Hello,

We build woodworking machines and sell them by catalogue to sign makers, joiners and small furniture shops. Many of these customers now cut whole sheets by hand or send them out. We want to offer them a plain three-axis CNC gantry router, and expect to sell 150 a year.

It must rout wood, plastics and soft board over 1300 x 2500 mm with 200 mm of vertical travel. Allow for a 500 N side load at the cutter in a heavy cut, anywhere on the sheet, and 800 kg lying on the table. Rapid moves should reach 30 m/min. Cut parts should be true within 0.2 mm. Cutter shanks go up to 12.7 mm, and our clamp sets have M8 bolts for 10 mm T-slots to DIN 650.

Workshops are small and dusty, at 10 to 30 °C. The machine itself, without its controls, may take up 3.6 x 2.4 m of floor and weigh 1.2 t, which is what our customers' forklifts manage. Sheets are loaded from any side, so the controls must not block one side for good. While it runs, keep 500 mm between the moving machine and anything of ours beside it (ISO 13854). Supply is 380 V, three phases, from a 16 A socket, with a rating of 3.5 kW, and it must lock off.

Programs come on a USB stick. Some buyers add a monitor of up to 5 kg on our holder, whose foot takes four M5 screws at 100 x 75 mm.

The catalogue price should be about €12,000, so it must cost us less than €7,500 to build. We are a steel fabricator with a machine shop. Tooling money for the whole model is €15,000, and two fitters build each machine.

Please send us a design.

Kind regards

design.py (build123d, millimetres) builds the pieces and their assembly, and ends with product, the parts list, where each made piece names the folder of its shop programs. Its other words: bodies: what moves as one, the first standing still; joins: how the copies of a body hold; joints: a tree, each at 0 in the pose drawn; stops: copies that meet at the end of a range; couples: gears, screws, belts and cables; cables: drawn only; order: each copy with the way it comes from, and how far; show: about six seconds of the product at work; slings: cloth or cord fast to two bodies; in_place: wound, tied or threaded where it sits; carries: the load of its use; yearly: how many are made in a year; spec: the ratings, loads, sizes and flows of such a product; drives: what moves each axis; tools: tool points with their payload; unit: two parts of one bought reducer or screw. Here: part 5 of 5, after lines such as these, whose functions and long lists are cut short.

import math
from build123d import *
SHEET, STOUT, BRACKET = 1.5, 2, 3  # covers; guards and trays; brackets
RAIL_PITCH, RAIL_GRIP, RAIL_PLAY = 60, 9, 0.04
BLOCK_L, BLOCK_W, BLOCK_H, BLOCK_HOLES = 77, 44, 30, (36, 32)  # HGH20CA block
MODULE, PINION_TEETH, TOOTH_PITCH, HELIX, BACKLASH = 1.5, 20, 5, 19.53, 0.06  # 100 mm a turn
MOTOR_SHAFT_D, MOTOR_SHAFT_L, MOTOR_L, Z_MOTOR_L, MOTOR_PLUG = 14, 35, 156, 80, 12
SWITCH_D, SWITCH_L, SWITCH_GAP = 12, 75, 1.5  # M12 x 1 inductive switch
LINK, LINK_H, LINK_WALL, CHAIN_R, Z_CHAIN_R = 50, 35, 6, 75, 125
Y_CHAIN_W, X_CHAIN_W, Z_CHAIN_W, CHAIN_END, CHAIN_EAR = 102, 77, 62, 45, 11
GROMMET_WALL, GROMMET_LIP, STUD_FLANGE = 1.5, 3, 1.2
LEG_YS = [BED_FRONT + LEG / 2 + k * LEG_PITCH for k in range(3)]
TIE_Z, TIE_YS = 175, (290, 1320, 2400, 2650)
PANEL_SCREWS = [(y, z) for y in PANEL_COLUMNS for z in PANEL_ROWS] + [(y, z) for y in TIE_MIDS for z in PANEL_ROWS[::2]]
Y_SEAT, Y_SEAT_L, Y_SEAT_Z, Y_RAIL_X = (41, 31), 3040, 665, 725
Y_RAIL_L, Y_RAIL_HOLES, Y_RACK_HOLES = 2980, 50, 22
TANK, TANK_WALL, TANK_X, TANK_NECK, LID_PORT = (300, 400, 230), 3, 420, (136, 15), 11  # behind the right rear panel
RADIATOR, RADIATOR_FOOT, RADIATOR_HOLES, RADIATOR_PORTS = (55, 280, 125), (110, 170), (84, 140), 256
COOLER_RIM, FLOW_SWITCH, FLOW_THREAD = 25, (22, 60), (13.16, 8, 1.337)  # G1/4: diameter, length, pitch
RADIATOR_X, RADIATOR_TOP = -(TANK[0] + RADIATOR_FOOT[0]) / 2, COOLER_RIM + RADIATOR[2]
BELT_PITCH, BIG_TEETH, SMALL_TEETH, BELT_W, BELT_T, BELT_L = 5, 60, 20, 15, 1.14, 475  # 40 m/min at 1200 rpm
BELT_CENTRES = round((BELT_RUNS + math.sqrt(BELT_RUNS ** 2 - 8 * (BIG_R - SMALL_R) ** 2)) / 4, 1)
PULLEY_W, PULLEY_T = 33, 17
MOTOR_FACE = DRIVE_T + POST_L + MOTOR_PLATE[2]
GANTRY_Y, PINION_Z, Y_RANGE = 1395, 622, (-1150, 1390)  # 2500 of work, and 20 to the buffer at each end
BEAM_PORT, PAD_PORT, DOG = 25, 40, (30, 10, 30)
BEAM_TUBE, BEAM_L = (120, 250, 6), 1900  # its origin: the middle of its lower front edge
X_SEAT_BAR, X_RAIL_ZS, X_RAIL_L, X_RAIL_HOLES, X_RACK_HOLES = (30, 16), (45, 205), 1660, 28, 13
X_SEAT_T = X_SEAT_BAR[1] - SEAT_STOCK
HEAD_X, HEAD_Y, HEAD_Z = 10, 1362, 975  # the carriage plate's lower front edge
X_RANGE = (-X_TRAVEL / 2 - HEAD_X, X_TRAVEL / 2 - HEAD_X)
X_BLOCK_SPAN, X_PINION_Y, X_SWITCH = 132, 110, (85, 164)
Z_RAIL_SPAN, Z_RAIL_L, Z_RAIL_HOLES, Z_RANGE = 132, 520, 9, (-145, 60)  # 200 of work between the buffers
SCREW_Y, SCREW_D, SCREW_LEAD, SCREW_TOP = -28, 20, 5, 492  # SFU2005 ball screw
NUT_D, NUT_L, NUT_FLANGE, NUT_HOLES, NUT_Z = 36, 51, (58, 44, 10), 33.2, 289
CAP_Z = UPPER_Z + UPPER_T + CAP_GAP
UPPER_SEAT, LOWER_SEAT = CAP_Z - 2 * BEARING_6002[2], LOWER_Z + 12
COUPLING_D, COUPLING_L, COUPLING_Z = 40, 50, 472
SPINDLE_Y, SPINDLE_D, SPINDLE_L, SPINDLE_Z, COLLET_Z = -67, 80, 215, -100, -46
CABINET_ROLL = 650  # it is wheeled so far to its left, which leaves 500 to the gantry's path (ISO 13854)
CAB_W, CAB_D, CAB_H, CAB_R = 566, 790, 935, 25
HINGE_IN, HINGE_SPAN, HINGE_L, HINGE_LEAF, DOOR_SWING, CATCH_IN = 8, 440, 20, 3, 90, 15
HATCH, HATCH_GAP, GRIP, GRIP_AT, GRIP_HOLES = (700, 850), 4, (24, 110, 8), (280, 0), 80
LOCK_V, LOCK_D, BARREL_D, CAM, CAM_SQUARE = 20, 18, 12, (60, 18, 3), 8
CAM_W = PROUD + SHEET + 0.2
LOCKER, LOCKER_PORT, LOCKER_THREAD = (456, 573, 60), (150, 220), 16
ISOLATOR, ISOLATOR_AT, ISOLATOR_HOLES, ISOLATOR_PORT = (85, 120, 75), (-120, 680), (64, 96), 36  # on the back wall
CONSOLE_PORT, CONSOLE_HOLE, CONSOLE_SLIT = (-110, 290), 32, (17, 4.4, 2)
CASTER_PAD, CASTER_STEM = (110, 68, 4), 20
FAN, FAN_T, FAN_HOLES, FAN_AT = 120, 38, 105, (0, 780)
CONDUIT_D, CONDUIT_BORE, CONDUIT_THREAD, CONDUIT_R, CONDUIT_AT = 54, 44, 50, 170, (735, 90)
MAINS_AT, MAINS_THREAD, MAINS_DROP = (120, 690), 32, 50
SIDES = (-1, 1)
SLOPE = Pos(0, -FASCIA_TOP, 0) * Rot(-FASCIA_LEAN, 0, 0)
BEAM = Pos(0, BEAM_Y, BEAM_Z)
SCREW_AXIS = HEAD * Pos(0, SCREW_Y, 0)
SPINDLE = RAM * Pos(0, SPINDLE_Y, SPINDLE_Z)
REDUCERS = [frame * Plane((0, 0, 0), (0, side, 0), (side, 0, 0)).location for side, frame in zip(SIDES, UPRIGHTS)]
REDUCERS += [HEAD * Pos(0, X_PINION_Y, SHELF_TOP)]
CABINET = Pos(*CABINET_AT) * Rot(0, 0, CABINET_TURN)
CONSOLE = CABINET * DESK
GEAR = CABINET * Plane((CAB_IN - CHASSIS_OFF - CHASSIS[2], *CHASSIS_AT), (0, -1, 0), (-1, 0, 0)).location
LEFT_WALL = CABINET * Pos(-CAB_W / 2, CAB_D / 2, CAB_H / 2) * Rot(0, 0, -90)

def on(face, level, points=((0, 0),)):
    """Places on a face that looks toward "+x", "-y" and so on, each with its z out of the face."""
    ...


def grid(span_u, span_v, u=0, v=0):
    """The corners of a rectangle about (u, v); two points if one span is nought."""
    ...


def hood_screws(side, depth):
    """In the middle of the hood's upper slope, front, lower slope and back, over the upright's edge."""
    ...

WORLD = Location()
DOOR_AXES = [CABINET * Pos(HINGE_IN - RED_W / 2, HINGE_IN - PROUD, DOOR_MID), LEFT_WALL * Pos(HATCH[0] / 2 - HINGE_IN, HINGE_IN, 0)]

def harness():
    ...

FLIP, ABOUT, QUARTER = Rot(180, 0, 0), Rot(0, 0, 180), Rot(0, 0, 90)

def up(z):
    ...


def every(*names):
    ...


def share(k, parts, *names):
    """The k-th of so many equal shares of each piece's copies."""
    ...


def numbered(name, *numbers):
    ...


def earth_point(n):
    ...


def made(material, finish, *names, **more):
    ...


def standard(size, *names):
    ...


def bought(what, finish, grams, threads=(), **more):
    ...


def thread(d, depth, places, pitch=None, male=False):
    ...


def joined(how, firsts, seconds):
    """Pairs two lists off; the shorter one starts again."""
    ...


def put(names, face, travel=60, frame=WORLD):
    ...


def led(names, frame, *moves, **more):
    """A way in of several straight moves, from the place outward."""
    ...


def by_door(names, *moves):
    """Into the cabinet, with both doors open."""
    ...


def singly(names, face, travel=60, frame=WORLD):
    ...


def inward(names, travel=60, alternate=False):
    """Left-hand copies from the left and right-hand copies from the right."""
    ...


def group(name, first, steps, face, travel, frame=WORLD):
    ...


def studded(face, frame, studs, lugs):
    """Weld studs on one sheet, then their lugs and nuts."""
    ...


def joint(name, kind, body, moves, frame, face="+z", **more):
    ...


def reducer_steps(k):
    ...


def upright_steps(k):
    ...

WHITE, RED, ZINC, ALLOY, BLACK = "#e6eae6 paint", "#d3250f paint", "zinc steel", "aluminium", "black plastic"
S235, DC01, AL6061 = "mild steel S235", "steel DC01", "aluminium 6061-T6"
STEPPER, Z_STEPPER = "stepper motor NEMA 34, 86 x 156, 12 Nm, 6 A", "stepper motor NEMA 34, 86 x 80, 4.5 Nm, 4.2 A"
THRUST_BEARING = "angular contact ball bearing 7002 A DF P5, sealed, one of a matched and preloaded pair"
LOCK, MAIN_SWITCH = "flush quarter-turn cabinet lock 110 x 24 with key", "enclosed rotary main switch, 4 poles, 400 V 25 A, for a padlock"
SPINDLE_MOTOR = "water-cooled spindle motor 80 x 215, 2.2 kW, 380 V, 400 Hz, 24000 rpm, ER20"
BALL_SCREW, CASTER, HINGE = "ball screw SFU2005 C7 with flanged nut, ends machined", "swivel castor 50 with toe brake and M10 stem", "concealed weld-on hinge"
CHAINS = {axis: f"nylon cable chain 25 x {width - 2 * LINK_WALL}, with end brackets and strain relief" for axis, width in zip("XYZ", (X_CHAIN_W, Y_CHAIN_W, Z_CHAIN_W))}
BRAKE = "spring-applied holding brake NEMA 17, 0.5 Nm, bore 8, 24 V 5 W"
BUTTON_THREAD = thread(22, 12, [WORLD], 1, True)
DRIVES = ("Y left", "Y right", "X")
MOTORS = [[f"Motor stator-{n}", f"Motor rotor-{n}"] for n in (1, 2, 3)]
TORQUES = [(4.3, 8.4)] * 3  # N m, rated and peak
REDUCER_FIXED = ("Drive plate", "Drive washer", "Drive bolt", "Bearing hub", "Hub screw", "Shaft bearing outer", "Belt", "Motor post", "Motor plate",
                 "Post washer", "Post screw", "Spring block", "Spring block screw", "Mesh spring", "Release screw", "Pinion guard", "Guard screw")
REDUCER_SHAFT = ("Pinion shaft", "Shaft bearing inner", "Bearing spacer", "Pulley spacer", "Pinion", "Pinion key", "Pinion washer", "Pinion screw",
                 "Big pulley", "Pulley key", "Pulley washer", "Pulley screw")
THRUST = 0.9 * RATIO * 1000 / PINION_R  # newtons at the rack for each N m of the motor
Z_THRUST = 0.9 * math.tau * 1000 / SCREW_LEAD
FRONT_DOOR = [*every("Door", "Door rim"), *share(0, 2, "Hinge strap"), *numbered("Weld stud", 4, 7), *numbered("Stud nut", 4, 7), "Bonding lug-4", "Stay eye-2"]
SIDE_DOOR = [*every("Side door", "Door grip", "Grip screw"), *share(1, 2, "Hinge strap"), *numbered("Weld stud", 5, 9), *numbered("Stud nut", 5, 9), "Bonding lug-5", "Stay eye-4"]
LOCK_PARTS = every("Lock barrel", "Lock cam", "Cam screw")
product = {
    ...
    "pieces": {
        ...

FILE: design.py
        **made(DC01, WHITE, "Rear panel", "Front side panel", "Rear side panel", "Fascia", "Fascia top", "Fascia skirt", "Fascia back", "Pinion guard", "Coupling guard", "Access cover",
               "Left hood", "Right hood", "Housing band", "Housing side", "Shroud", "Shroud top", "Cabinet front", "Cabinet back", "Cabinet left",
               "Cabinet right", "Jamb", "Side door", "Locker"),
        **made(DC01, RED, "Rear cover", "Fascia panel", "End cover", "Bellows tray", "Door", "Door rim", "Ledge", "Ledge cheek", "Console rim",
               "Console face", "Console back", "Console cover", "Monitor bracket"),
        **made("aluminium 6063-T6", ALLOY, "Table trim", "Table section"),
        **made("PVC", "#222426 plastic", "Wear strip"),
        **made(AL6061, ALLOY, "Drive plate", "Bearing hub", "Big pulley", "Carriage plate", "Shelf", "Upper support", "Lower support", "Nut housing",
               "Z motor mount", "Slide plate", "Spindle saddle", "Spindle cap"),
        **made(S235, ZINC, "Stop block", "Motor plate", "Spring block", "Bearing cap"),
        **made("free-cutting steel 11SMnPb30", ZINC, "Cover spacer", "Motor post", "Bearing spacer", "Pulley spacer"),
        **made("steel C45", "blackened steel", "Pinion shaft"),
        **made("spring steel", "blackened steel", "Mesh spring"),
        **made("galvanised steel DX51D", ZINC, "Chassis plate"),
        **made("FR4", "green plastic", "Interface board"),
        **made(S235, WHITE, "X home dog"),
        **{f"{axis} rail": bought(f"linear guide rail HGR20 x {length}", "steel", round(2.21 * length)) for axis, length in zip("XYZ", (X_RAIL_L, Y_RAIL_L, Z_RAIL_L))},
        **{f"{axis} block": bought("linear guide ball carriage HGH20CA", "steel", 300, thread(5, 7, on("+z", BLOCK_H, grid(*BLOCK_HOLES)))) for axis in "XYZ"},
        "Y rack": bought("hardened helical rack, module 1.5, 22 x 25 x 2640", "blackened steel", 10400),
        "X rack": bought("hardened helical rack, module 1.5, 22 x 25 x 1560", "blackened steel", 6150),
        "Pinion": bought("hardened helical pinion, module 1.5, 20 teeth, bore 12", "blackened steel", 110),
        "Small pulley": bought("timing pulley HTD 20-5M-15, bore 14", ALLOY, 35, thread(5, 6, on("+x", 13, [(0, PULLEY_T + 5)]))),
        "Belt": bought(f"timing belt HTD {BELT_L}-5M-{BELT_W}", "black rubber", 30, material="rubber"),
        "Motor stator": bought(STEPPER, "black paint", 3550), "Motor rotor": bought(STEPPER, "steel", 1850),
        "Thrust bearing outer": bought(THRUST_BEARING, "steel", 20), "Thrust bearing inner": bought(THRUST_BEARING, "steel", 12),  # as in a BK15: 4 kN, against a stall's 3.5
        "Z motor stator": bought(Z_STEPPER, "black paint", 1550), "Z motor rotor": bought(Z_STEPPER, "steel", 750),
        "Ball screw": bought(BALL_SCREW, "steel", 760, thread(15, 16, [up(CAP_Z + 16)], 1, True)), "Ball nut": bought(BALL_SCREW, "steel", 350),
        "Brake body": bought(BRAKE, "black paint", 200), "Brake hub": bought(BRAKE, "steel", 40),
        "Lock nut": bought("self-locking bearing nut M15 x 1", "blackened steel", 22, thread(15, 14, [up(14)], 1)),
        "Coupling": bought("jaw coupling 40 x 50, bores 12 and 14", ALLOY, 140, thread(5, 13, on("+x", COUPLING_D / 2, grid(0, COUPLING_L - 20, v=COUPLING_L / 2)))),
        "Spindle body": bought(SPINDLE_MOTOR, "stainless steel", 4000),
        "Spindle shaft": bought(SPINDLE_MOTOR, "steel", 1300, thread(25, 16, on("-z", COLLET_Z + 8), 1.5, True)),
        "Collet": bought("collet ER20, 6 mm", "steel", 40),
        "Collet nut": bought("collet nut ER20 A, M25 x 1.5", "blackened steel", 60, thread(25, 18, [up(22)], 1.5)),
        "Buffer": bought("rubber buffer 30 x 10", "#c5d68a rubber", 8, material="rubber"),
        "Z buffer": bought("rubber buffer ring 34 x 22 x 10", "black rubber", 6, material="rubber"),
        **{f"{name} bellows": bought(f"pleated way cover of coated cloth, 330 x 205, 160 to 1550 long, {name.lower()} hand", "#0d0d0e fabric", 1200, material="fabric")
           for name in ("Left", "Right")},
        # A chain is a bought unit, pinned to its fixed bracket and screwed down at its moving end
        **{f"{axis} chain": bought(CHAINS[axis], BLACK, grams, thread(5, 7, on("+z", 2 * CHAIN_R + LINK_H / 2, grid(0, width / 2, 10 - CHAIN_END))))
           for axis, width, grams in (("X", X_CHAIN_W, 900), ("Y", Y_CHAIN_W, 1800))},
        "Z chain": bought(CHAINS["Z"], BLACK, 720),
        **{f"{axis} chain anchor": bought(CHAINS[axis], BLACK, 40) for axis in "XYZ"},
        "Home switch": bought("inductive proximity sensor M12 x 1, NPN, 24 V, factor 1: 4 mm range on all metals", "nickel", 30, thread(SWITCH_D, SWITCH_L, [up(SWITCH_L)], 1, True)),
        "Water tank": bought("water canister 25 l", "white plastic", 1600, material="HDPE"),
        "Tank lid": bought("push-on lid 136 with three ports", "white plastic", 55, material="HDPE"),
        "Water pump": bought("submersible water pump 24 V 20 W, 800 l/h, 5 m head", BLACK, 600),
        "Radiator": bought("water radiator 240, 22 W/K, with two guarded fans 24 V 5 W", "black paint", 1200,
                           thread(*FLOW_THREAD[:2], on("+z", RADIATOR_TOP, grid(0, RADIATOR_PORTS)[:1]), FLOW_THREAD[2])),
        "Flow switch": bought("water flow switch G1/4, closed from 0.5 l/min, 24 V 0.5 A", "brass", 70, thread(FLOW_THREAD[0], FLOW_THREAD[1] - 1, [WORLD], FLOW_THREAD[2], True)),
        **{f"{name} grommet": bought(f"rubber grommet for a {port} port in a {t} mm wall", "black rubber", grams, material="rubber") for name, port, t, grams in (
            ("Lid", LID_PORT, TANK_WALL, 1), ("Beam", BEAM_PORT, BEAM_TUBE[2], 3), ("End", BEAM_PORT, BRACKET, 2), ("Main switch", ISOLATOR_PORT, STOUT, 3))},
        **{f"{name} grommet": bought(f"rubber grommet strip for {t} mm sheet, cut to length", "black rubber", 8, material="rubber") for name, t in (("Tray", STOUT), ("Bracket", BRACKET))},
        "Console grommet": bought(f"rubber diaphragm grommet {CONSOLE_HOLE}", "black rubber", 3, material="rubber"),
        "Shelf grommet": bought("split rubber diaphragm grommet 72 x 28", "black rubber", 10, material="rubber"),
        **{f"{name} cable entry": bought("split sponge rubber cable grommet 100 x 50", "black rubber", 20, material="rubber") for name in ("Lower", "Upper")},
        "Mains plug": bought("mains plug IEC 60309, 5 poles, 400 V 16 A, with cord grip", "red plastic", 170),
        **{name: bought("serrated ring lug M4 for earth wire", "tin", 2, material="copper") for name in ("Earth lug", "Bonding lug")},
        "Stay eye": bought("swaged eye M4 for 2 mm wire rope", "steel", 2),
        "Weld stud": bought("projection weld stud JIS B 1195 M4 x 6", "steel", 1.3, thread(4, 6, [up(STUD_FLANGE + 6)], male=True), material=S235),
        "Pinion key": bought("parallel key DIN 6885 A 4 x 4 x 16", "steel", 2), "Pulley key": bought("parallel key DIN 6885 A 5 x 5 x 14", "steel", 2),
        "Pinion washer": bought("mudguard washer 4.3 x 16 x 1.5", ZINC, 2), "Pulley washer": bought("mudguard washer 5.3 x 25 x 1.5", ZINC, 6),
        "Panel stud": {"bought": "STUD M4x10", "finish": RED},
        "Hinge leaf": bought(HINGE, "steel", 25, material=S235), "Hinge strap": bought(HINGE, "steel", 25, material=S235),
        "Door catch": bought("pot magnet 20 with M5 thread, 20 N", ZINC, 35, thread(5, 11, [FLIP])),
        "Door grip": bought(LOCK, "black paint", 90, thread(4, 7.3, on("-z", 0, grid(0, GRIP_HOLES)))),
        "Lock barrel": bought(LOCK, "black paint", 25, thread(5, 10, on("-z", 0.2 - CAM_W - CAM[2]))),
        "Lock cam": bought("steel tongue 60 for a quarter-turn lock, square 8", ZINC, 27),
        "Main switch": bought(MAIN_SWITCH, "yellow plastic", 330, thread(4, 10, on("-z", 0, grid(*ISOLATOR_HOLES)))), "Switch handle": bought(MAIN_SWITCH, "red plastic", 30),
        "Pendant": bought("hand pendant of the DSP controller, with screen, keys, USB port and a magnet in its back, 24 V 2 W", "dark grey plastic", 380),
        "Pendant gland": bought("cable gland M16 x 1.5 with strain relief", BLACK, 8, thread(LOCKER_THREAD, 8, [WORLD], 1.5, True)),
        "Pendant gland nut": bought("gland lock nut M16 x 1.5", BLACK, 2, thread(LOCKER_THREAD, 5, [FLIP], 1.5)),
        "Fan filter": bought("fan guard 120 with dust filter mat G3", BLACK, 45), "Vent filter": bought("dust filter mat G3 in a frame of magnet strip, 450 x 66", BLACK, 90),
        "Legend plate": bought("legend holder for a 22 mm button", BLACK, 2),
        "Stop button": bought("emergency stop button 22 mm, latching, 2 NC, 24 V 3 A", "red plastic", 45, BUTTON_THREAD),
        "Green button": bought("push button 22 mm, 1 NO, 24 V 3 A", "#0c9a58 plastic", 35, BUTTON_THREAD),
        "Pilot lamp": bought("LED pilot lamp 22 mm, 24 V 0.5 W", "#0c9a58 plastic", 20, BUTTON_THREAD),
        "Blanking cap": bought("blanking plug 22 mm", "#d8cfc8 plastic", 6, BUTTON_THREAD),
        "Button nut": bought("ring nut M22 x 1", BLACK, 2, thread(22, 5, [FLIP], 1)),
        "Caster fork": bought(CASTER, ZINC, 130, thread(10, CASTER_STEM, [up(CASTER_STEM)], male=True)), "Caster wheel": bought(CASTER, BLACK, 50),
        "Fan": bought("axial fan 120 x 38, 24 V 5 W", BLACK, 250, thread(4, 10, on("-z", 0, grid(FAN_HOLES, FAN_HOLES)))),
        "Mains elbow": bought("elbow cable gland M32 x 1.5 with strain relief", BLACK, 110, thread(MAINS_THREAD, 12, [up(12)], 1.5, True)),
        "Mains nut": bought("gland lock nut M32 x 1.5", BLACK, 6, thread(MAINS_THREAD, 7, [FLIP], 1.5)),
        "Conduit gland": bought("cable gland M50 x 1.5 for corrugated conduit 54", BLACK, 55, thread(CONDUIT_THREAD, 12, [up(12)], 1.5, True)),
        "Conduit nut": bought("gland lock nut M50 x 1.5", BLACK, 10, thread(CONDUIT_THREAD, 7, [FLIP], 1.5)),
        "Stepper driver": bought("stepper driver DMA882S, 18 to 80 V AC, 8.2 A, with alarm and brake outputs", "black paint", 620),
        "Inverter": bought("frequency inverter 2.2 kW, 380 V, 400 Hz, 5.1 A, with heat sink and fan", "dark grey plastic", 2000),
        "Controller": bought("DSP motion controller, 4 step outputs, 24 V 8 W", "grey paint", 550),
        "Transformer": bought("enclosed transformer 380 V to 60 V, 1000 VA, fused", "dark grey paint", 9500),
        "DIN rail": bought("top-hat rail EN 60715 35 x 7.5", ZINC, 100),
        "Terminal row": bought("terminal block for top-hat rail, 5 poles with earth, 400 V 41 A, 6 mm2", "grey plastic", 90),
        "Breaker": bought("circuit breaker, 3 poles, 400 V C16", "white plastic", 330),
        "Contactor": bought("contactor, 3 poles, 400 V 18 A, coil 24 V, four NO auxiliary contacts", "grey plastic", 450),
        "Brake relay": bought("relay in a rail socket, coil 24 V, 1 NO 6 A, with freewheel diodes", "grey plastic", 60),
        "Control supply": bought("rail power supply 230 V to 24 V 4 A, fused and current limited", "blue plastic", 420),
        "Wiring duct": bought("slotted wiring duct 40 x 40", "grey plastic", 130),
        **standard("BEARING 6202", "Shaft bearing outer", "Shaft bearing inner"), **standard("BEARING 6002", "Screw bearing outer", "Screw bearing inner"),
        **standard("ISO4762 M4x8", "Earth stud"), **standard("ISO4762 M4x10", "Pinion screw"), **standard("ISO4762 M4x16", "Bearing cap screw"),
        **standard("ISO4762 M5x12", "Pulley screw"), **standard("ISO4762 M5x16", "X rail screw"), **standard("ISO4762 M5x35", "Z block screw"),
        **standard("ISO4762 M5x20", "Y rail screw", "Z rail screw", "Shoe screw", "Hub screw", "X block screw"),
        **standard("ISO4762 M6x20", "Motor screw", "Ball nut screw", "Nut housing screw"),
        **standard("ISO4762 M6x25", "Y rack screw", "X rack screw", "Shelf screw"), **standard("ISO4762 M6x30", "Spring block screw"),
        **standard("ISO4762 M3x35", "Brake screw"), **standard("ISO4017 M6x45", "Release screw"), **standard("ISO4762 M6x55", "Support screw"),
        **standard("ISO4762 M6x60", "Stop screw"), **standard("ISO4762 M6x65", "Post screw"), **standard("ISO4762 M8x25", "Saddle screw"), **standard("ISO4762 M8x30", "Z mount screw"),
        **standard("ISO4762 M8x35", "Drive bolt"), **standard("ISO4762 M8x60", "Clamp screw"), **standard("ISO4762 M10x30", "Beam bolt"),
        **standard("ISO7380 M3x8", "Board screw"), **standard("ISO7380 M4x8", "Grip screw", "Gear screw", "Buffer screw", "Y tray screw", "Radiator screw", "Transformer screw"),
        **standard("ISO7380 M4x6", "Panel screw", "Skirt screw"), **standard("ISO7380 M4x10", "Main switch screw", "Coupling guard screw"), **standard("ISO7380 M4x20", "Fan screw"),
        **standard("ISO7380 M5x8", "End cover screw", "Access screw", "Anchor screw", "Console screw", "Cam screw"),
        **standard("ISO7380 M5x10", "Outer bellows screw", "Guard screw", "Hood screw", "Beam tray screw", "Housing screw", "Shroud screw", "Y chain screw", "Catch screw", "Chassis screw"),
        **standard("ISO7380 M5x12", "Table screw", "Inner bellows screw", "Y bracket screw"),
        **standard("ISO7380 M5x20", "X chain screw"), **standard("ISO7380 M5x25", "Rear cover screw"),
        **standard("ISO4026 M5x6", "Pulley set screw"), **standard("ISO4026 M5x12", "Coupling set screw"),
        **standard("ISO7089 M6", "Motor washer", "Post washer"), **standard("ISO7089 M8", "Drive washer"), **standard("ISO7089 M10", "Beam washer"), **standard("ISO2338 8x24", "Beam dowel"),
        **standard("ISO4032 M4", "Panel nut", "Stud nut"), **standard("ISO7040 M10", "Caster nut"), **standard("ISO4035 M12x1", "Switch nut"),
        **standard("CLINCH M5", "Clinch nut", "End cover nut", "Bellows nut", "Console nut", "Access nut", "Chassis nut"), **standard("CLINCH M4", "Gear nut", "Radiator nut", "Transformer nut"),
        **standard("STANDOFF M3x12", "Board standoff"),
    },
    "bodies": {
        "bed": ["Side member-1"],
        "gantry": [*every("Y block", "Shoe", "Shoe screw", "Left upright", "Right upright", "Neck plate", "Gusset", "Left hood", "Right hood", "Hood screw",
                          "Beam", "Beam pad", "Beam dowel", "Beam bolt", "Beam washer", "X rail seat", "X rack seat", "End plate", "End cover", "End cover screw",
                          "X rail", "X rail screw", "X rack", "X rack screw", "X home dog", "Bellows tray", "X tray", "Beam tray screw", "Outer bellows screw",
                          "Y chain bracket", "Y bracket screw", "Y chain", "Y chain screw", "X chain anchor", "Lower cable entry", "Upper cable entry",
                          "Bracket grommet", "Beam grommet", "End grommet", "End cover nut", "Bellows nut", "Striker pad"), *numbered("Motor stator", 1, 2), *earth_point(3),
                   *share(0, 3, *REDUCER_FIXED, "Switch nut"), *share(0, 2, "Home switch"), *share(1, 3, *REDUCER_FIXED), *share(0, 2, "Motor screw", "Motor washer"),
                   *share(2, 3, "Stop block", "Stop screw", "Buffer", "Buffer screw"), *share(1, 4, "Anchor screw"), *share(1, 5, "Clinch nut")],
        "carriage": [*every("X block", "Carriage plate", "X block screw", "Shelf", "Shelf screw", "Z rail", "Z rail screw", "Upper support", "Lower support",
                            "Support screw", "Screw bearing outer", "Thrust bearing outer", "Bearing cap", "Bearing cap screw", "Z buffer", "Z motor mount", "Z mount screw", "Z motor stator",
                            "Housing band", "Housing side", "Housing screw", "Left bellows", "Right bellows", "Inner bellows screw", "X chain", "X chain screw", "Z chain anchor",
                            "Brake body", "Brake screw", "Access cover", "Access nut", "Access screw", "Shelf grommet", "Coupling guard", "Coupling guard screw"), "Motor stator-3", *earth_point(4),
                     *share(2, 3, *REDUCER_FIXED, "Switch nut"), *share(1, 3, "Switch nut"), *share(1, 2, "Home switch"), *share(1, 2, "Motor screw", "Motor washer"),
                     *share(2, 4, "Anchor screw"), *share(2, 5, "Clinch nut")],
        "slide": [*every("Z block", "Slide plate", "Z block screw", "Ball nut", "Ball nut screw", "Nut housing", "Nut housing screw", "Spindle saddle", "Saddle screw",
                         "Spindle cap", "Clamp screw", "Spindle body", "Shroud", "Shroud top", "Shroud screw", "Z chain"),
                  *share(3, 4, "Anchor screw"), *share(3, 5, "Clinch nut"), *earth_point(5)],
        "spindle": every("Spindle shaft", "Collet", "Collet nut"),
        "Z screw": every("Ball screw", "Screw bearing inner", "Thrust bearing inner", "Lock nut", "Coupling", "Coupling set screw", "Z motor rotor", "Brake hub"),
        **{f"{name} pinion": share(k, 3, *REDUCER_SHAFT) for k, name in enumerate(DRIVES)},
        **{f"{name} rotor": [MOTORS[k][1], *share(k, 3, "Small pulley", "Pulley set screw")] for k, name in enumerate(DRIVES)},
        "cabinet": [*every("Cabinet front", "Cabinet back", "Cabinet left", "Cabinet right", "Jamb", "Hinge leaf", "Door catch", "Catch screw", "Ledge", "Ledge cheek",
                           "Console rim", "Console face", "Console back", "Monitor bracket", "Legend plate", "Stop button", "Green button", "Blanking cap", "Button nut",
                           "Caster fork", "Caster wheel", "Caster nut", "Fan", "Fan screw", "Mains elbow", "Mains nut", "Chassis rail", "Chassis plate", "Chassis screw",
                           "Stepper driver", "Inverter", "Controller", "Transformer", "DIN rail", "Terminal row", "Breaker", "Contactor", "Control supply", "Wiring duct",
                           "Gear screw", "Board standoff", "Interface board", "Board screw", "Console grommet", "Caster pad", "Chassis nut", "Gear nut",
                           "Locker", "Pendant", "Pendant gland", "Pendant gland nut", "Main switch", "Main switch screw", "Main switch grommet", "Console cover", "Console nut",
                           "Console screw", "Pilot lamp", "Fan filter", "Vent filter", "Transformer nut", "Transformer screw", "Brake relay"),
                    *[copy for copy in every("Weld stud", "Bonding lug", "Stay eye", "Stud nut") if copy not in FRONT_DOOR + SIDE_DOOR],
                    "Earth lug-2", "Earth stud-2", "Conduit gland-1", "Conduit nut-1"],
        "front door": FRONT_DOOR,
        "side door": SIDE_DOOR,
        "lock": LOCK_PARTS,
        "main switch": every("Switch handle"),
    },
    "joins": [
        # MIG fillets on bed, uprights and beam, which are stress relieved before their seats and pads are machined; the Y home dogs are welded on after that
        *joined("weld", every("Corner leg", "Middle leg"), every("Corner cap", "Middle cap")),
        *joined("weld", every("Corner leg", "Middle leg"), every("Foot")),
        *joined("weld", every("Side tie"), every("Corner leg")), *joined("weld", every("Side tie"), every("Middle leg")),
        *joined("weld", every("Side member"), every("Corner cap", "Middle cap", "Riser", "Y seat", "Mirrored Y seat")),
        *[[a, b, "weld"] for a in every("Cross member") for b in every("Side member", "Spine", "Stringer")],
        *joined("weld", numbered("Riser", 1, 1, 2, 2), every("Y home dog")), *joined("weld", every("Y tray"), every("Tray rib")),
        *joined("weld", every("Cooler tray"), numbered("Cross tie", 3, 4)),
        *[[f"Cross tie-{k + 1}", f"Side tie-{i + 2 * (y > LEG_YS[1])}", "weld"] for k, y in enumerate(TIE_YS) for i in (1, 2)],
        *joined("weld", every("Rear panel"), every("Side member", "Riser")),
        *joined("weld", every("Left upright", "Right upright"), every("Shoe", "Neck plate", "Gusset", "Striker pad")), *joined("weld", every("Neck plate"), every("Gusset")),
        *joined("weld", every("Beam"), every("Beam pad", "X rail seat", "X rack seat", "X home dog", "End plate")),
        # TIG stitches on sheet, ground flush
        *joined("weld", every("Fascia"), every("Fascia top", "Fascia skirt", "Fascia back")),
        *joined("weld", every("Housing band"), every("Housing side")), ["Shroud-1", "Shroud top-1", "weld"],
        *joined("weld", every("Cabinet back"), every("Cabinet left", "Cabinet right", "Cabinet front", "Caster pad")),
        *joined("weld", every("Cabinet front"), [*every("Cabinet left", "Cabinet right", "Ledge", "Locker"), *share(0, 2, "Hinge leaf")]),
        *joined("weld", every("Cabinet left"), every("Jamb")), *joined("weld", ["Jamb-1"], share(1, 2, "Hinge leaf")),
        *joined("weld", every("Cabinet right"), every("Chassis rail")),
        *joined("weld", every("Ledge"), every("Ledge cheek", "Console rim")),
        *joined("weld", every("Console rim"), every("Console face", "Console back", "Monitor bracket")),
        *joined("weld", every("Door"), ["Door rim-1", *share(0, 2, "Hinge strap")]), *joined("weld", every("Side door"), share(1, 2, "Hinge strap")),
        *[join for sheet, studs in (("Cabinet back", (1, 3, 8)), ("Locker", (2,)), ("Cabinet front", (6,)), ("Door", (4, 7)), ("Side door", (5, 9)))
          for join in joined("weld", numbered("Weld stud", *studs), every(sheet))],

        # Every screw on a shaft, the gantry, the carriage or the slide has thread locker; it is not listed as glue
        *joined("press", every("Panel stud"), every("Fascia panel")), *joined("press", every("Access nut"), every("Housing band")),
        *joined("press", every("Gear nut"), every("Chassis plate")), *joined("press", every("Chassis nut"), every("Chassis rail")[::-1]),
        *[join for k in range(2) for join in joined("press", share(k, 2, "End cover nut"), share(k, 2, "End plate"))],
        *joined("glue", every("Wear strip"), every("Table section")), *joined("glue", every("Z buffer"), every("Lower support", "Upper support")),
        *[join for k in range(3) for ring, seat in (("outer", "Bearing hub"), ("inner", "Pinion shaft"))
          for join in joined("press", share(k, 3, f"Shaft bearing {ring}"), share(k, 3, seat))],
        *joined("press", every("Radiator nut"), every("Cooler tray")), *joined("press", every("Transformer nut"), every("Cabinet back")),
        *joined("press", every("Console nut"), every("Console back")), ["Pendant-1", "Locker-1", "magnet"], ["Vent filter-1", "Cabinet front-1", "magnet"],
        *joined("press", every("Screw bearing inner", "Thrust bearing inner"), every("Ball screw")),
        *joined("press", every("Screw bearing outer", "Thrust bearing outer"), every("Lower support", "Upper support", "Upper support")),
        *[join for k, host in enumerate(every("Y tray", "X tray", "Housing band", "Shroud top", "Fascia top")) for join in joined("press", share(k, 5, "Clinch nut"), [host])],
        *[join for k in range(2) for join in joined("press", share(k, 2, "Beam dowel"), share(k, 2, "Beam pad"))],
        *joined("press", every("Board standoff"), every("Chassis plate")),
        *joined("snap", every("Terminal row", "Breaker", "Contactor", "Control supply", "Brake relay"), every("DIN rail")),
        ["Spindle body-1", "Spindle cap-1", "clamp"],  # four M8 at 6 N m, across a 2 mm slit
        *joined("rests", every("Water tank"), every("Cooler tray")), *joined("rests", every("Water pump", "Tank lid"), every("Water tank")),
    ],
    "joints": [
        joint("Y", "slide", "bed", "gantry", Pos(Y_RAIL_X, GANTRY_Y, Y_SEAT_Z + RAIL_GRIP), "+y", range=Y_RANGE, after={"cabinet": CABINET_ROLL}),
        joint("X", "slide", "gantry", "carriage", BEAM * Pos(HEAD_X, -X_SEAT_T - RAIL_GRIP, X_RAIL_ZS[1]), "+x", range=X_RANGE),
        joint("Z", "slide", "carriage", "slide", SCREW_AXIS * up(NUT_Z), range=Z_RANGE),
        joint("spindle", "hinge", "slide", "spindle", SPINDLE * up(SPINDLE_L / 2)),
        joint("Z screw", "hinge", "carriage", "Z screw", SCREW_AXIS * up(UPPER_SEAT)),
        *[joint(f"{name} {shaft}", "hinge", body, f"{name} {shaft}", unit * place) for name, body, unit in zip(DRIVES, ("gantry", "gantry", "carriage"), REDUCERS)
          for shaft, place in (("pinion", WORLD), ("rotor", Pos(0, BELT_CENTRES, MOTOR_FACE + MOTOR_L / 2)))],
        # The cabinet only stands on the floor, on braked castors, and is wheeled clear along their track before work
        joint("cabinet", "slide", "bed", "cabinet", CABINET, "-x", range=(0, CABINET_ROLL), loose=True),
        joint("front door", "hinge", "cabinet", "front door", DOOR_AXES[0], "-z", range=(0, DOOR_SWING)),
        joint("side door", "hinge", "cabinet", "side door", DOOR_AXES[1], range=(0, DOOR_SWING), after={"lock": 90}),
        joint("lock", "hinge", "side door", "lock", LEFT_WALL * Pos(-GRIP_AT[0], HINGE_IN, GRIP_AT[1] + LOCK_V), "+y", range=(0, 90), holds_by=["Lock barrel-1", "Door grip-1"]),
        joint("main switch", "hinge", "cabinet", "main switch", CABINET * Pos(ISOLATOR_AT[0], CAB_D + ISOLATOR[2], ISOLATOR_AT[1]), "+y", range=(0, 90),
              holds_by=["Switch handle-1", "Main switch-1"]),
    ],
    # Soft limits end a rapid, and a switch trips 20 before each X and Y buffer. Until it is homed, and after each stop, the machine runs at 100 mm/s:
    # 1.2 J, of the 6 J that two buffers take. A wire stay takes an opening door's load just before its stop
    "stops": [
        {"joint": "Y", "at": Y_RANGE[0], "between": ["Right hood-1", "Buffer-3"]}, {"joint": "Y", "at": Y_RANGE[1], "between": ["Right hood-1", "Buffer-4"]},
        {"joint": "X", "at": X_RANGE[0], "between": ["Shelf-1", "Buffer-5"]}, {"joint": "X", "at": X_RANGE[1], "between": ["Shelf-1", "Buffer-6"]},
        {"joint": "Z", "at": Z_RANGE[0], "between": ["Ball nut-1", "Z buffer-1"]}, {"joint": "Z", "at": Z_RANGE[1], "between": ["Ball nut-1", "Z buffer-2"]},
        {"joint": "front door", "at": 0, "between": ["Door-1", "Door catch-1"]}, {"joint": "front door", "at": DOOR_SWING, "between": ["Door rim-1", "Hinge leaf-1"]},
        {"joint": "side door", "at": 0, "between": ["Side door-1", "Door catch-2"]}, {"joint": "side door", "at": DOOR_SWING, "between": ["Side door-1", "Hinge leaf-3"]},
    ],
    "couples": [
        *[{"follows": f"{name} pinion", "drive": name[0], "ratio": sense * 360 / (PINION_TEETH * TOOTH_PITCH), "between": [f"Pinion-{k + 1}", rack]}
          for k, (name, sense, rack) in enumerate(zip(DRIVES, (-1, 1, 1), ("Y rack-1", "Y rack-2", "X rack-1")))],
        *[{"follows": f"{name} rotor", "drive": f"{name} pinion", "between": [f"Small pulley-{k + 1}", f"Big pulley-{k + 1}"], "belt": f"Belt-{k + 1}"}
          for k, name in enumerate(DRIVES)],
        {"follows": "Z screw", "drive": "Z", "ratio": -360 / SCREW_LEAD, "between": ["Ball screw-1", "Ball nut-1"], "unit": True},
    ],
    # Each bellows has one end frame screwed to the carriage and one to the gantry
    "slings": [["Left bellows-1", "carriage", "gantry"], ["Right bellows-1", "carriage", "gantry"]],
    # A stepper is rated at the torque that it keeps at feed speed, and peaks at seven tenths of its holding torque.
    # At 6400 steps a turn a step is 0.005 mm in X and Y. The slide's weight turns the Z screw with 0.14 N m, against the brake's 0.5.
    # In the heavy cut X needs 500 N, 30 for drag and 25 to accelerate; its motor gives 729.
    "drives": [
        *[{"joint": name[0], "by": motor, "rated": round(rated * THRUST), "peak": round(peak * THRUST), "speed": 667}
          for name, motor, (rated, peak) in zip(DRIVES, MOTORS, TORQUES)],
        {"joint": "Z", "by": ["Z motor stator-1", "Z motor rotor-1"], "rated": round(1.2 * Z_THRUST), "peak": round(3.1 * Z_THRUST), "speed": 83, "brake": True},
        {"joint": "spindle", "by": ["Spindle body-1", "Spindle shaft-1"], "rated": 0.87, "peak": 1.3, "speed": 24000 * 6},
    ],
    "tools": [{"on": "Collet nut-1", "at": tuple((SPINDLE * up(COLLET_Z)).position), "payload_kg": 0.5}],  # the heaviest cutter
    # Supply rails
    #   380 V, 3 phases, 16 A: mains conduit, main switch on the back wall, terminal row, breaker, contactor; the contactor feeds inverter and transformer.
    #     All of it lies behind the locked side door; the front door opens only on the locker.
    #   60 V AC, 16 A: transformer, to the four stepper drivers.
    #   230 V, 0.5 A: one pole of the breaker and the terminal row's neutral, to the control supply.
    #   24 V, 4 A: control supply; controller, pendant, board, switches, lamp, coils, brake, fans and pump draw 2.4 A.
    #   Earth, 2.5 mm2: terminal row to the inverter, the transformer, and studs on the chassis plate, the cabinet, each door and the bed;
    #     from the bed a lead of its own runs through each chain, to studs on the left upright, the shelf and the slide plate.
    #     Beam and uprights meet on bare, bolted faces.
    # Loads and inputs
    #   Spindle, 5 A: inverter; shielded 4 x 1.5 mm2, orange, through the conduit and all three chains.
    #   X, Y left, Y right and Z motors, 6 A at most: drivers 1 to 4; shielded 4 x 1 mm2. Both Y cables pass through the beam. No encoders.
    #   Contactor coil: 24 V through the stop button's first contact, then the green button. Auxiliary contact 1 bridges the green button and holds it in,
    #     2 tells the board (J7), 3 feeds the brake relay, 4 lights the pilot lamp.
    #   The stop button's second contact opens the inverter's run input: it ramps the spindle down in 8 s, fed by the rotor's own energy.
    #   Z brake, 0.2 A: auxiliary contact 3 and the brake relay in series. The Z driver's brake output pulls the relay in only while its motor
    #     holds, so the brake opens last and shuts on a stop, a driver's trip or a blown fuse. A lead from the relay joins two more cores
    #     of the Z motor's cable beside the driver; another runs on from the motor's plug.
    #   X, Y left, Y right and Z switches: board J1 to J4; 3 x 0.25 mm2. Each Y motor homes on its own switch; X and Y have a dog at both ends.
    #   Flow switch (J5) and the drivers' alarm contacts in series (J8): if either opens, the controller stops the axes and the spindle.
    #   Pendant: on 1.7 m of lead from the controller; it jogs, homes, sets the work zero, and runs programs from a USB stick.
    #   Fans and pump run with the main switch. The cabinet's fan blows in through its filter; the air leaves through the front slots and theirs.
    #   Water: pump, spindle, flow switch, radiator, tank. The spindle's 350 W leave at 27 W/K, 13 K over the air.
    "cables": harness(),
    "order": [
        {"put": every("Corner leg", "Middle leg")}, put(every("Corner cap", "Middle cap"), "+z"), *inward(every("Foot"), alternate=True),
        *inward(every("Side tie"), 100, True), put(every("Cross tie"), "+z", 100), put(every("Side member"), "+z"), put(every("Cross member"), "+z", 150),
        put(every("Riser", "Spine", "Stringer"), "+z"), *inward(every("Y seat")), *inward(every("Mirrored Y seat")), *inward(every("Y home dog")), put("Rear panel-1", "+y"),
        {"group": "cooler tray", "steps": [{"put": ["Cooler tray-1"]}, put(every("Radiator nut"), "-z")]}, led("@cooler tray", WORLD, ("+z", 30), ("+x", 600)),
        {"group": "radiator", "steps": [{"put": ["Radiator-1"]}, put("Flow switch-1", "+z")]}, led("@radiator", WORLD, ("+z", 30), ("+x", 600)), put(every("Radiator screw"), "+z"),
        {"group": "cooler", "steps": [{"put": ["Water tank-1"]}, put("Water pump-1", "+z", 260), put("Tank lid-1", "+z"), put(every("Lid grommet"), "+z", 10)]},
        led("@cooler", WORLD, ("+z", 30), ("+x", 500)),
        *singly(["Earth lug-1", "Earth stud-1"], "+x"), put("Mains plug-1", "+y", 300),
        *inward(every("Y rail")), put(every("Y rail screw"), "+z"),
        put(["Y block-1", "Y block-4"], "+y", 1650), put(["Y block-2", "Y block-3"], "-y", 1400),
        put(["Front side panel-1", "Rear side panel-1"], "-x"), put(["Front side panel-2", "Rear side panel-2"], "+x"),
        put(every("Panel screw")[:len(PANEL_SCREWS) - 2], "-x"), put(every("Panel screw")[len(PANEL_SCREWS) - 2:], "+x"),
        *group("Y tray", "Y tray-1", [put([*every("Tray rib"), *share(0, 5, "Clinch nut")], "-z"), put("Tray grommet-1", "+z", 10)], "-x", 100), put(every("Y tray screw"), "-x"),
        *inward(every("Y rack")), *inward(every("Y rack screw")), *upright_steps(0), *upright_steps(1),
        *inward(every("Stop block")[:4]), *inward(every("Stop screw")[:8], 80),
        *[put([f"{name}-{k}" for k in ks], face) for name in ("Buffer", "Buffer screw") for ks, face in (((2, 3), "+y"), ((1, 4), "-y"))],
        put(["Y chain-1", "Y chain anchor-1"], "+y", 100), put([*share(0, 4, "Anchor screw"), *every("Y chain screw")], "+z", 20),
        *group("fascia", "Fascia-1", [
            put("Fascia skirt-1", "-z", 150), put(every("Fascia back"), "+y"), put("Fascia top-1", "+z"), put(share(4, 5, "Clinch nut"), "-z"),
            *group("fascia panel", "Fascia panel-1", [put(every("Panel stud"), "-y", 20, SLOPE)], "-y", 30, SLOPE), put(every("Panel nut"), "+y", 30, SLOPE)], "-y", 100),
        put(every("Skirt screw"), "-y"),
        put(every("Rail guard"), "+z", 100), *singly(every("Table trim", "Table section")[::-1], "-y"), put(every("Table screw"), "+z"), put(every("Wear strip"), "+z"),
        put(every("Cover spacer"), "+z"), put("Rear cover-1", "+z"), put(every("Rear cover screw"), "+z"),
        *group("beam", "Beam-1", [
            put(every("Beam pad"), "-z"), put(every("X rail seat"), "-y"), put("X rack seat-1", "+z"), put(every("X home dog"), "+z"), *inward(every("End plate")),
            put(numbered("End cover nut", 1, 2, 7, 8), "-y", 10), put(numbered("End cover nut", 3, 4, 5, 6), "+y", 10),
            put(every("Beam grommet"), "-z", 30), *inward(every("End grommet"), 10),
            put(every("X rail"), "-y"), put(every("X rail screw"), "-y"),
            *[{"put": every("X block")[k::2], "path": [[side * (X_RAIL_L / 2 - X_BLOCK_SPAN / 2 + BLOCK_L / 2 + 2) - HEAD_X, 0, 0], [0, -60, 0]]} for k, side in enumerate(SIDES)],
            put("X rack-1", "+z"), put(every("X rack screw"), "+z"), put(share(2, 3, "Stop block"), "+z"), put(share(2, 3, "Stop screw"), "+z", 80),
            *[put(f"{name}-{k}", face) for name in ("Buffer", "Buffer screw") for k, face in ((5, "+x"), (6, "-x"))],
            *group("X tray", "X tray-1", [put(share(1, 5, "Clinch nut"), "-z")], "+y", 60), put(share(1, 2, "Beam tray screw"), "+y")], "+z", 100),
        # The gantry is run along its rails and squared before the bolts are tightened; then the dowels' holes are reamed through both plates
        *[led(share(k, 2, name), WORLD, ("-z", 300), (face, 200)) for name in ("Beam washer", "Beam bolt", "Beam dowel") for k, face in enumerate(("-x", "+x"))],
        *reducer_steps(0), *reducer_steps(1),
        *group("carriage", "Carriage plate-1", [
            put("Shelf-1", "+y"), put(every("Shelf screw"), "-y"), put(every("Z rail"), "-y"), put(every("Z rail screw"), "-y"),
            put("Shelf grommet-1", "+z", 20), put("Pinion guard-3", "-z"), put(share(2, 3, "Guard screw"), "-z"),
            *singly(earth_point(4), "+z"), put("Home switch-4", "+y"), put("Switch nut-5", "-y"), put("Switch nut-6", "+y"),
            *group("ball screw", ["Ball screw-1", "Ball nut-1"], [
                put("Nut housing-1", "+z", 220), put(every("Ball nut screw"), "-z"),
                *group("upper support", "Upper support-1", [put("Z buffer-2", "-z")], "+z", 120),
                *[put([f"Thrust bearing inner-{k}", f"Thrust bearing outer-{k}"], "+z", 100) for k in (1, 2)],
                put("Lock nut-1", "+z", 80), put("Bearing cap-1", "+z", 80), put(every("Bearing cap screw"), "+z"),
                *group("lower support", "Lower support-1", [put("Z buffer-1", "+z")], "-z", 60), put(["Screw bearing inner-1", "Screw bearing outer-1"], "-z"),
                put(every("Brake body", "Brake hub"), "-z"), put(every("Brake screw"), "-z"), put("Coupling-1", "+z"), put("Coupling set screw-1", "+x", 20)], "-y", 80),
            put(every("Support screw"), "-y", 70), put("Z motor mount-1", "+z"), put(every("Z mount screw"), "+z"),
            put(every("Z motor stator", "Z motor rotor"), "+z"), *[put(share(3, 4, name), "+z", 100) for name in ("Motor washer", "Motor screw")],
            put("Coupling set screw-2", "+x", 20), put("Coupling guard-1", "-y"), put(every("Coupling guard screw"), "-y")], "-y", 320),
        put(every("X block screw"), "-y"), put(share(1, 2, "Z block"), "-z", 430), put(share(0, 2, "Z block"), "-z", 240),
        led("Bellows tray-1", WORLD, ("-z", 25), ("-y", 300)), put(share(0, 2, "Beam tray screw"), "-z"),
        put("Home switch-3", "+z"), led("Switch nut-3", WORLD, ("-z", 34.5), ("+x", 80)), put("Switch nut-4", "+z"), *reducer_steps(2),
        put(["X chain-1", "X chain anchor-1"], "+x", 100), put([*share(1, 4, "Anchor screw"), *every("X chain screw")], "+z", 25),
        *[step for k, (name, face) in enumerate((("Left bellows", "+x"), ("Right bellows", "-x"))) for step in (
            {"group": name.lower(), "steps": [{"put": every(name)}, led(share(k, 2, "Bellows nut"), WORLD, (face, 10), ("+y", 250))]},
            led("@" + name.lower(), WORLD, ("+z", 25), ("-y", 300)))],
        put(every("Inner bellows screw"), "-y"), *inward(every("Outer bellows screw"), 20),
        *group("slide", "Slide plate-1", [put("Spindle saddle-1", "-y"), put(every("Saddle screw"), "+y"), *singly(earth_point(5), "-y")], "-y", 60),
        put(every("Z block screw", "Nut housing screw"), "-y"),
        put(every("Spindle body", "Spindle shaft"), "-y"), put("Spindle cap-1", "-y"), put(every("Clamp screw"), "-y", 80), put("Collet-1", "-z"), put("Collet nut-1", "-z"),
        *group("housing", "Housing band-1", [*inward(every("Housing side")), put(share(2, 5, "Clinch nut"), "-z"), put(every("Access nut"), "-y", 10)], "+z", 380),
        *inward(every("Housing screw"), 15), put("Access cover-1", "+y"), put(every("Access screw"), "+y"),
        *group("shroud", "Shroud-1", [put("Shroud top-1", "+z"), put(share(3, 5, "Clinch nut"), "-z")], "-y", 200), *inward(every("Shroud screw"), 15),
        put(every("Z chain", "Z chain anchor"), "+z", 120), put(share(1, 2, "Anchor screw"), "+z", 20),
        *group("left hood", "Left hood-1", [put(every("Lower cable entry", "Upper cable entry"), "+x", 130)], "-x", 260), put("Right hood-1", "+x", 260),
        *[put([f"Hood screw-{k + 1}", f"Hood screw-{k + 5}"], "+z", 15, place) for k, place in enumerate(hood_screws(1, 0))],
        *inward(every("End cover"), 160), *[put([f"End cover screw-{k}" for k in ks], face, 15) for ks, face in (((1, 2, 7, 8), "+y"), ((3, 4, 5, 6), "-y"))],
        put("Conduit gland-2", "-y"), put("Conduit nut-2", "+y", 30),
        *group("cabinet", "Cabinet back-1", [  # the lock and the studs' lugs and nuts go on after welding and coating
            put(every("Caster pad"), "+z"), put(every("Transformer nut"), "-z"),
            *studded("-y", CABINET, [1], ["Bonding lug-1"]), *studded("+z", CABINET, [3, 8], ["Bonding lug-3", "Stay eye-3"]),
            *group("right wall", "Cabinet right-1", [
                step for k in (1, 2) for step in group(f"rail {k}", f"Chassis rail-{k}", [put(every("Chassis nut")[2 - k::2], "-z", 10, GEAR)], "-x", 60, CABINET)], "+x", 60, CABINET),
            *group("left wall", "Cabinet left-1", [
                put(every("Jamb"), "+x", 60, CABINET),
                *group("side door", "Side door-1", [
                    put(share(1, 2, "Hinge leaf", "Hinge strap"), "+x", 40, CABINET), *studded("+x", CABINET, [5, 9], ["Bonding lug-5", "Stay eye-4"]),
                    put(every("Door grip", "Lock barrel"), "-x", 40, CABINET), put(every("Grip screw"), "+x", 30, CABINET)], "-x", 60, CABINET),
                *singly(every("Lock cam", "Cam screw"), "+x", 30, CABINET)], "-x", 60, CABINET),
            *group("front wall", "Cabinet front-1", [
                put("Locker-1", "+y", 30, CABINET), *studded("-y", CABINET, [2, 6], ["Bonding lug-2", "Stay eye-1"]),
                *group("front door", "Door-1", [
                    put("Door rim-1", "+y", 40, CABINET), put(share(0, 2, "Hinge leaf", "Hinge strap"), "+y", 40, CABINET),
                    *studded("+y", CABINET, [4, 7], ["Bonding lug-4", "Stay eye-2"])], "-y", 60, CABINET),
                *group("desk", "Ledge-1", [
                    put("Ledge cheek-1", "-x", 30, CABINET), put("Ledge cheek-2", "+x", 30, CABINET), put("Console rim-1", "+z"),
                    *group("console back", "Console back-1", [put(every("Console nut"), "-y", 10, CONSOLE)], "-y", 100, CONSOLE),
                    put("Monitor bracket-1", "-y", 100, CONSOLE), put("Console face-1", "-y", 60, CONSOLE)], "+z", 150)], "+z", 100),
            put(every("Caster fork", "Caster wheel", "Mains elbow"), "-z", 30), put("Conduit gland-1", "+x", 30, CABINET),
            *[by_door(name, ("+z", 60), (face, 100), ("-x", CAB_W)) for name, face in zip(every("Caster nut", "Mains nut"), ("+y", "-y", "+y", "-y", "-y"))],
            by_door("Conduit nut-1", ("-x", 30), ("-y", 150), ("-x", CAB_W)),
            by_door("Door catch-1", ("-y", 60)), by_door("Catch screw-1", ("+y", 150), ("-x", CAB_W)),
            by_door("Door catch-2", ("-x", 60)), by_door("Catch screw-2", ("+x", 30), ("-y", 150), ("-x", 100)),
            {"put": every("Console grommet"), "in_place": "threaded"},
            put(every("Legend plate"), "-y", 30, CONSOLE), put(every("Stop button", "Green button", "Pilot lamp", "Blanking cap"), "-y", 60, CONSOLE),
            led(every("Button nut"), CONSOLE, ("+y", 43), ("+z", 200), ("-y", 150)),
            put("Console cover-1", "+y", 30, CONSOLE), put(every("Console screw"), "+y", 30, CONSOLE),
            by_door("Fan-1", ("-y", 150), ("-x", CAB_W)), put("Fan filter-1", "+y", 30, CABINET), put(every("Fan screw"), "+y", 30, CABINET),
            put("Main switch grommet-1", "+y", 10, CABINET), put(every("Main switch", "Switch handle"), "+y", 30, CABINET), by_door(every("Main switch screw"), ("-y", 150), ("-x", CAB_W)),
            by_door(every("Pendant gland", "Pendant"), ("-y", 100)), *[by_door(name, ("+y", 100), ("-x", CAB_W)) for name in every("Vent filter", "Pendant gland nut")],
            *[by_door(every(name), ("+z", 140), ("-x", CAB_W)) for name in ("Transformer", "Transformer screw")],
            {"group": "switchgear", "steps": [
                {"put": ["Chassis plate-1"]}, put(every("Board standoff", "Gear nut"), "-z", 30, GEAR),
                put(every("Stepper driver", "Inverter", "Controller", "DIN rail", "Wiring duct", "Interface board"), "+z", 60, GEAR),
                put("Earth lug-2", "+z", 30, GEAR), put([*every("Gear screw", "Board screw"), "Earth stud-2"], "+z", 30, GEAR),
                put(every("Terminal row", "Breaker", "Contactor", "Control supply", "Brake relay"), "+z", 60, GEAR)]},
            by_door("@switchgear", ("-x", CAB_W)), by_door(every("Chassis screw"), ("-x", CAB_W))], "-x", 100, CABINET),
    ],
    "show": [
        {"move": {"cabinet": CABINET_ROLL}, "seconds": 0.9},
        {"move": {"Y": -1000, "X": -170, "Z": 15}, "seconds": 1.5},
        {"move": {"Z": -120, "spindle": 720}, "seconds": 0.7},
        {"move": {"X": 600, "spindle": 1800}, "seconds": 1.2},
        {"move": {"Y": 300, "spindle": 2880}, "seconds": 1.3},
        {"move": {"X": -170, "spindle": 3960}, "seconds": 1.2},
        {"move": {"Z": 0, "spindle": 4320}, "seconds": 0.5},
        {"move": {"X": 0, "Y": 0}, "seconds": 0.8},
    ],
    "carries": [{"on": every("Wear strip"), "newtons": 8000}],
    "spec": {"grams": 1000000, "volts": 380, "watts": 3500, "loads": [{"on": "Spindle body-1", "newtons": 500, "way": [1, 0, 0]}]},  # a heavy cut
}
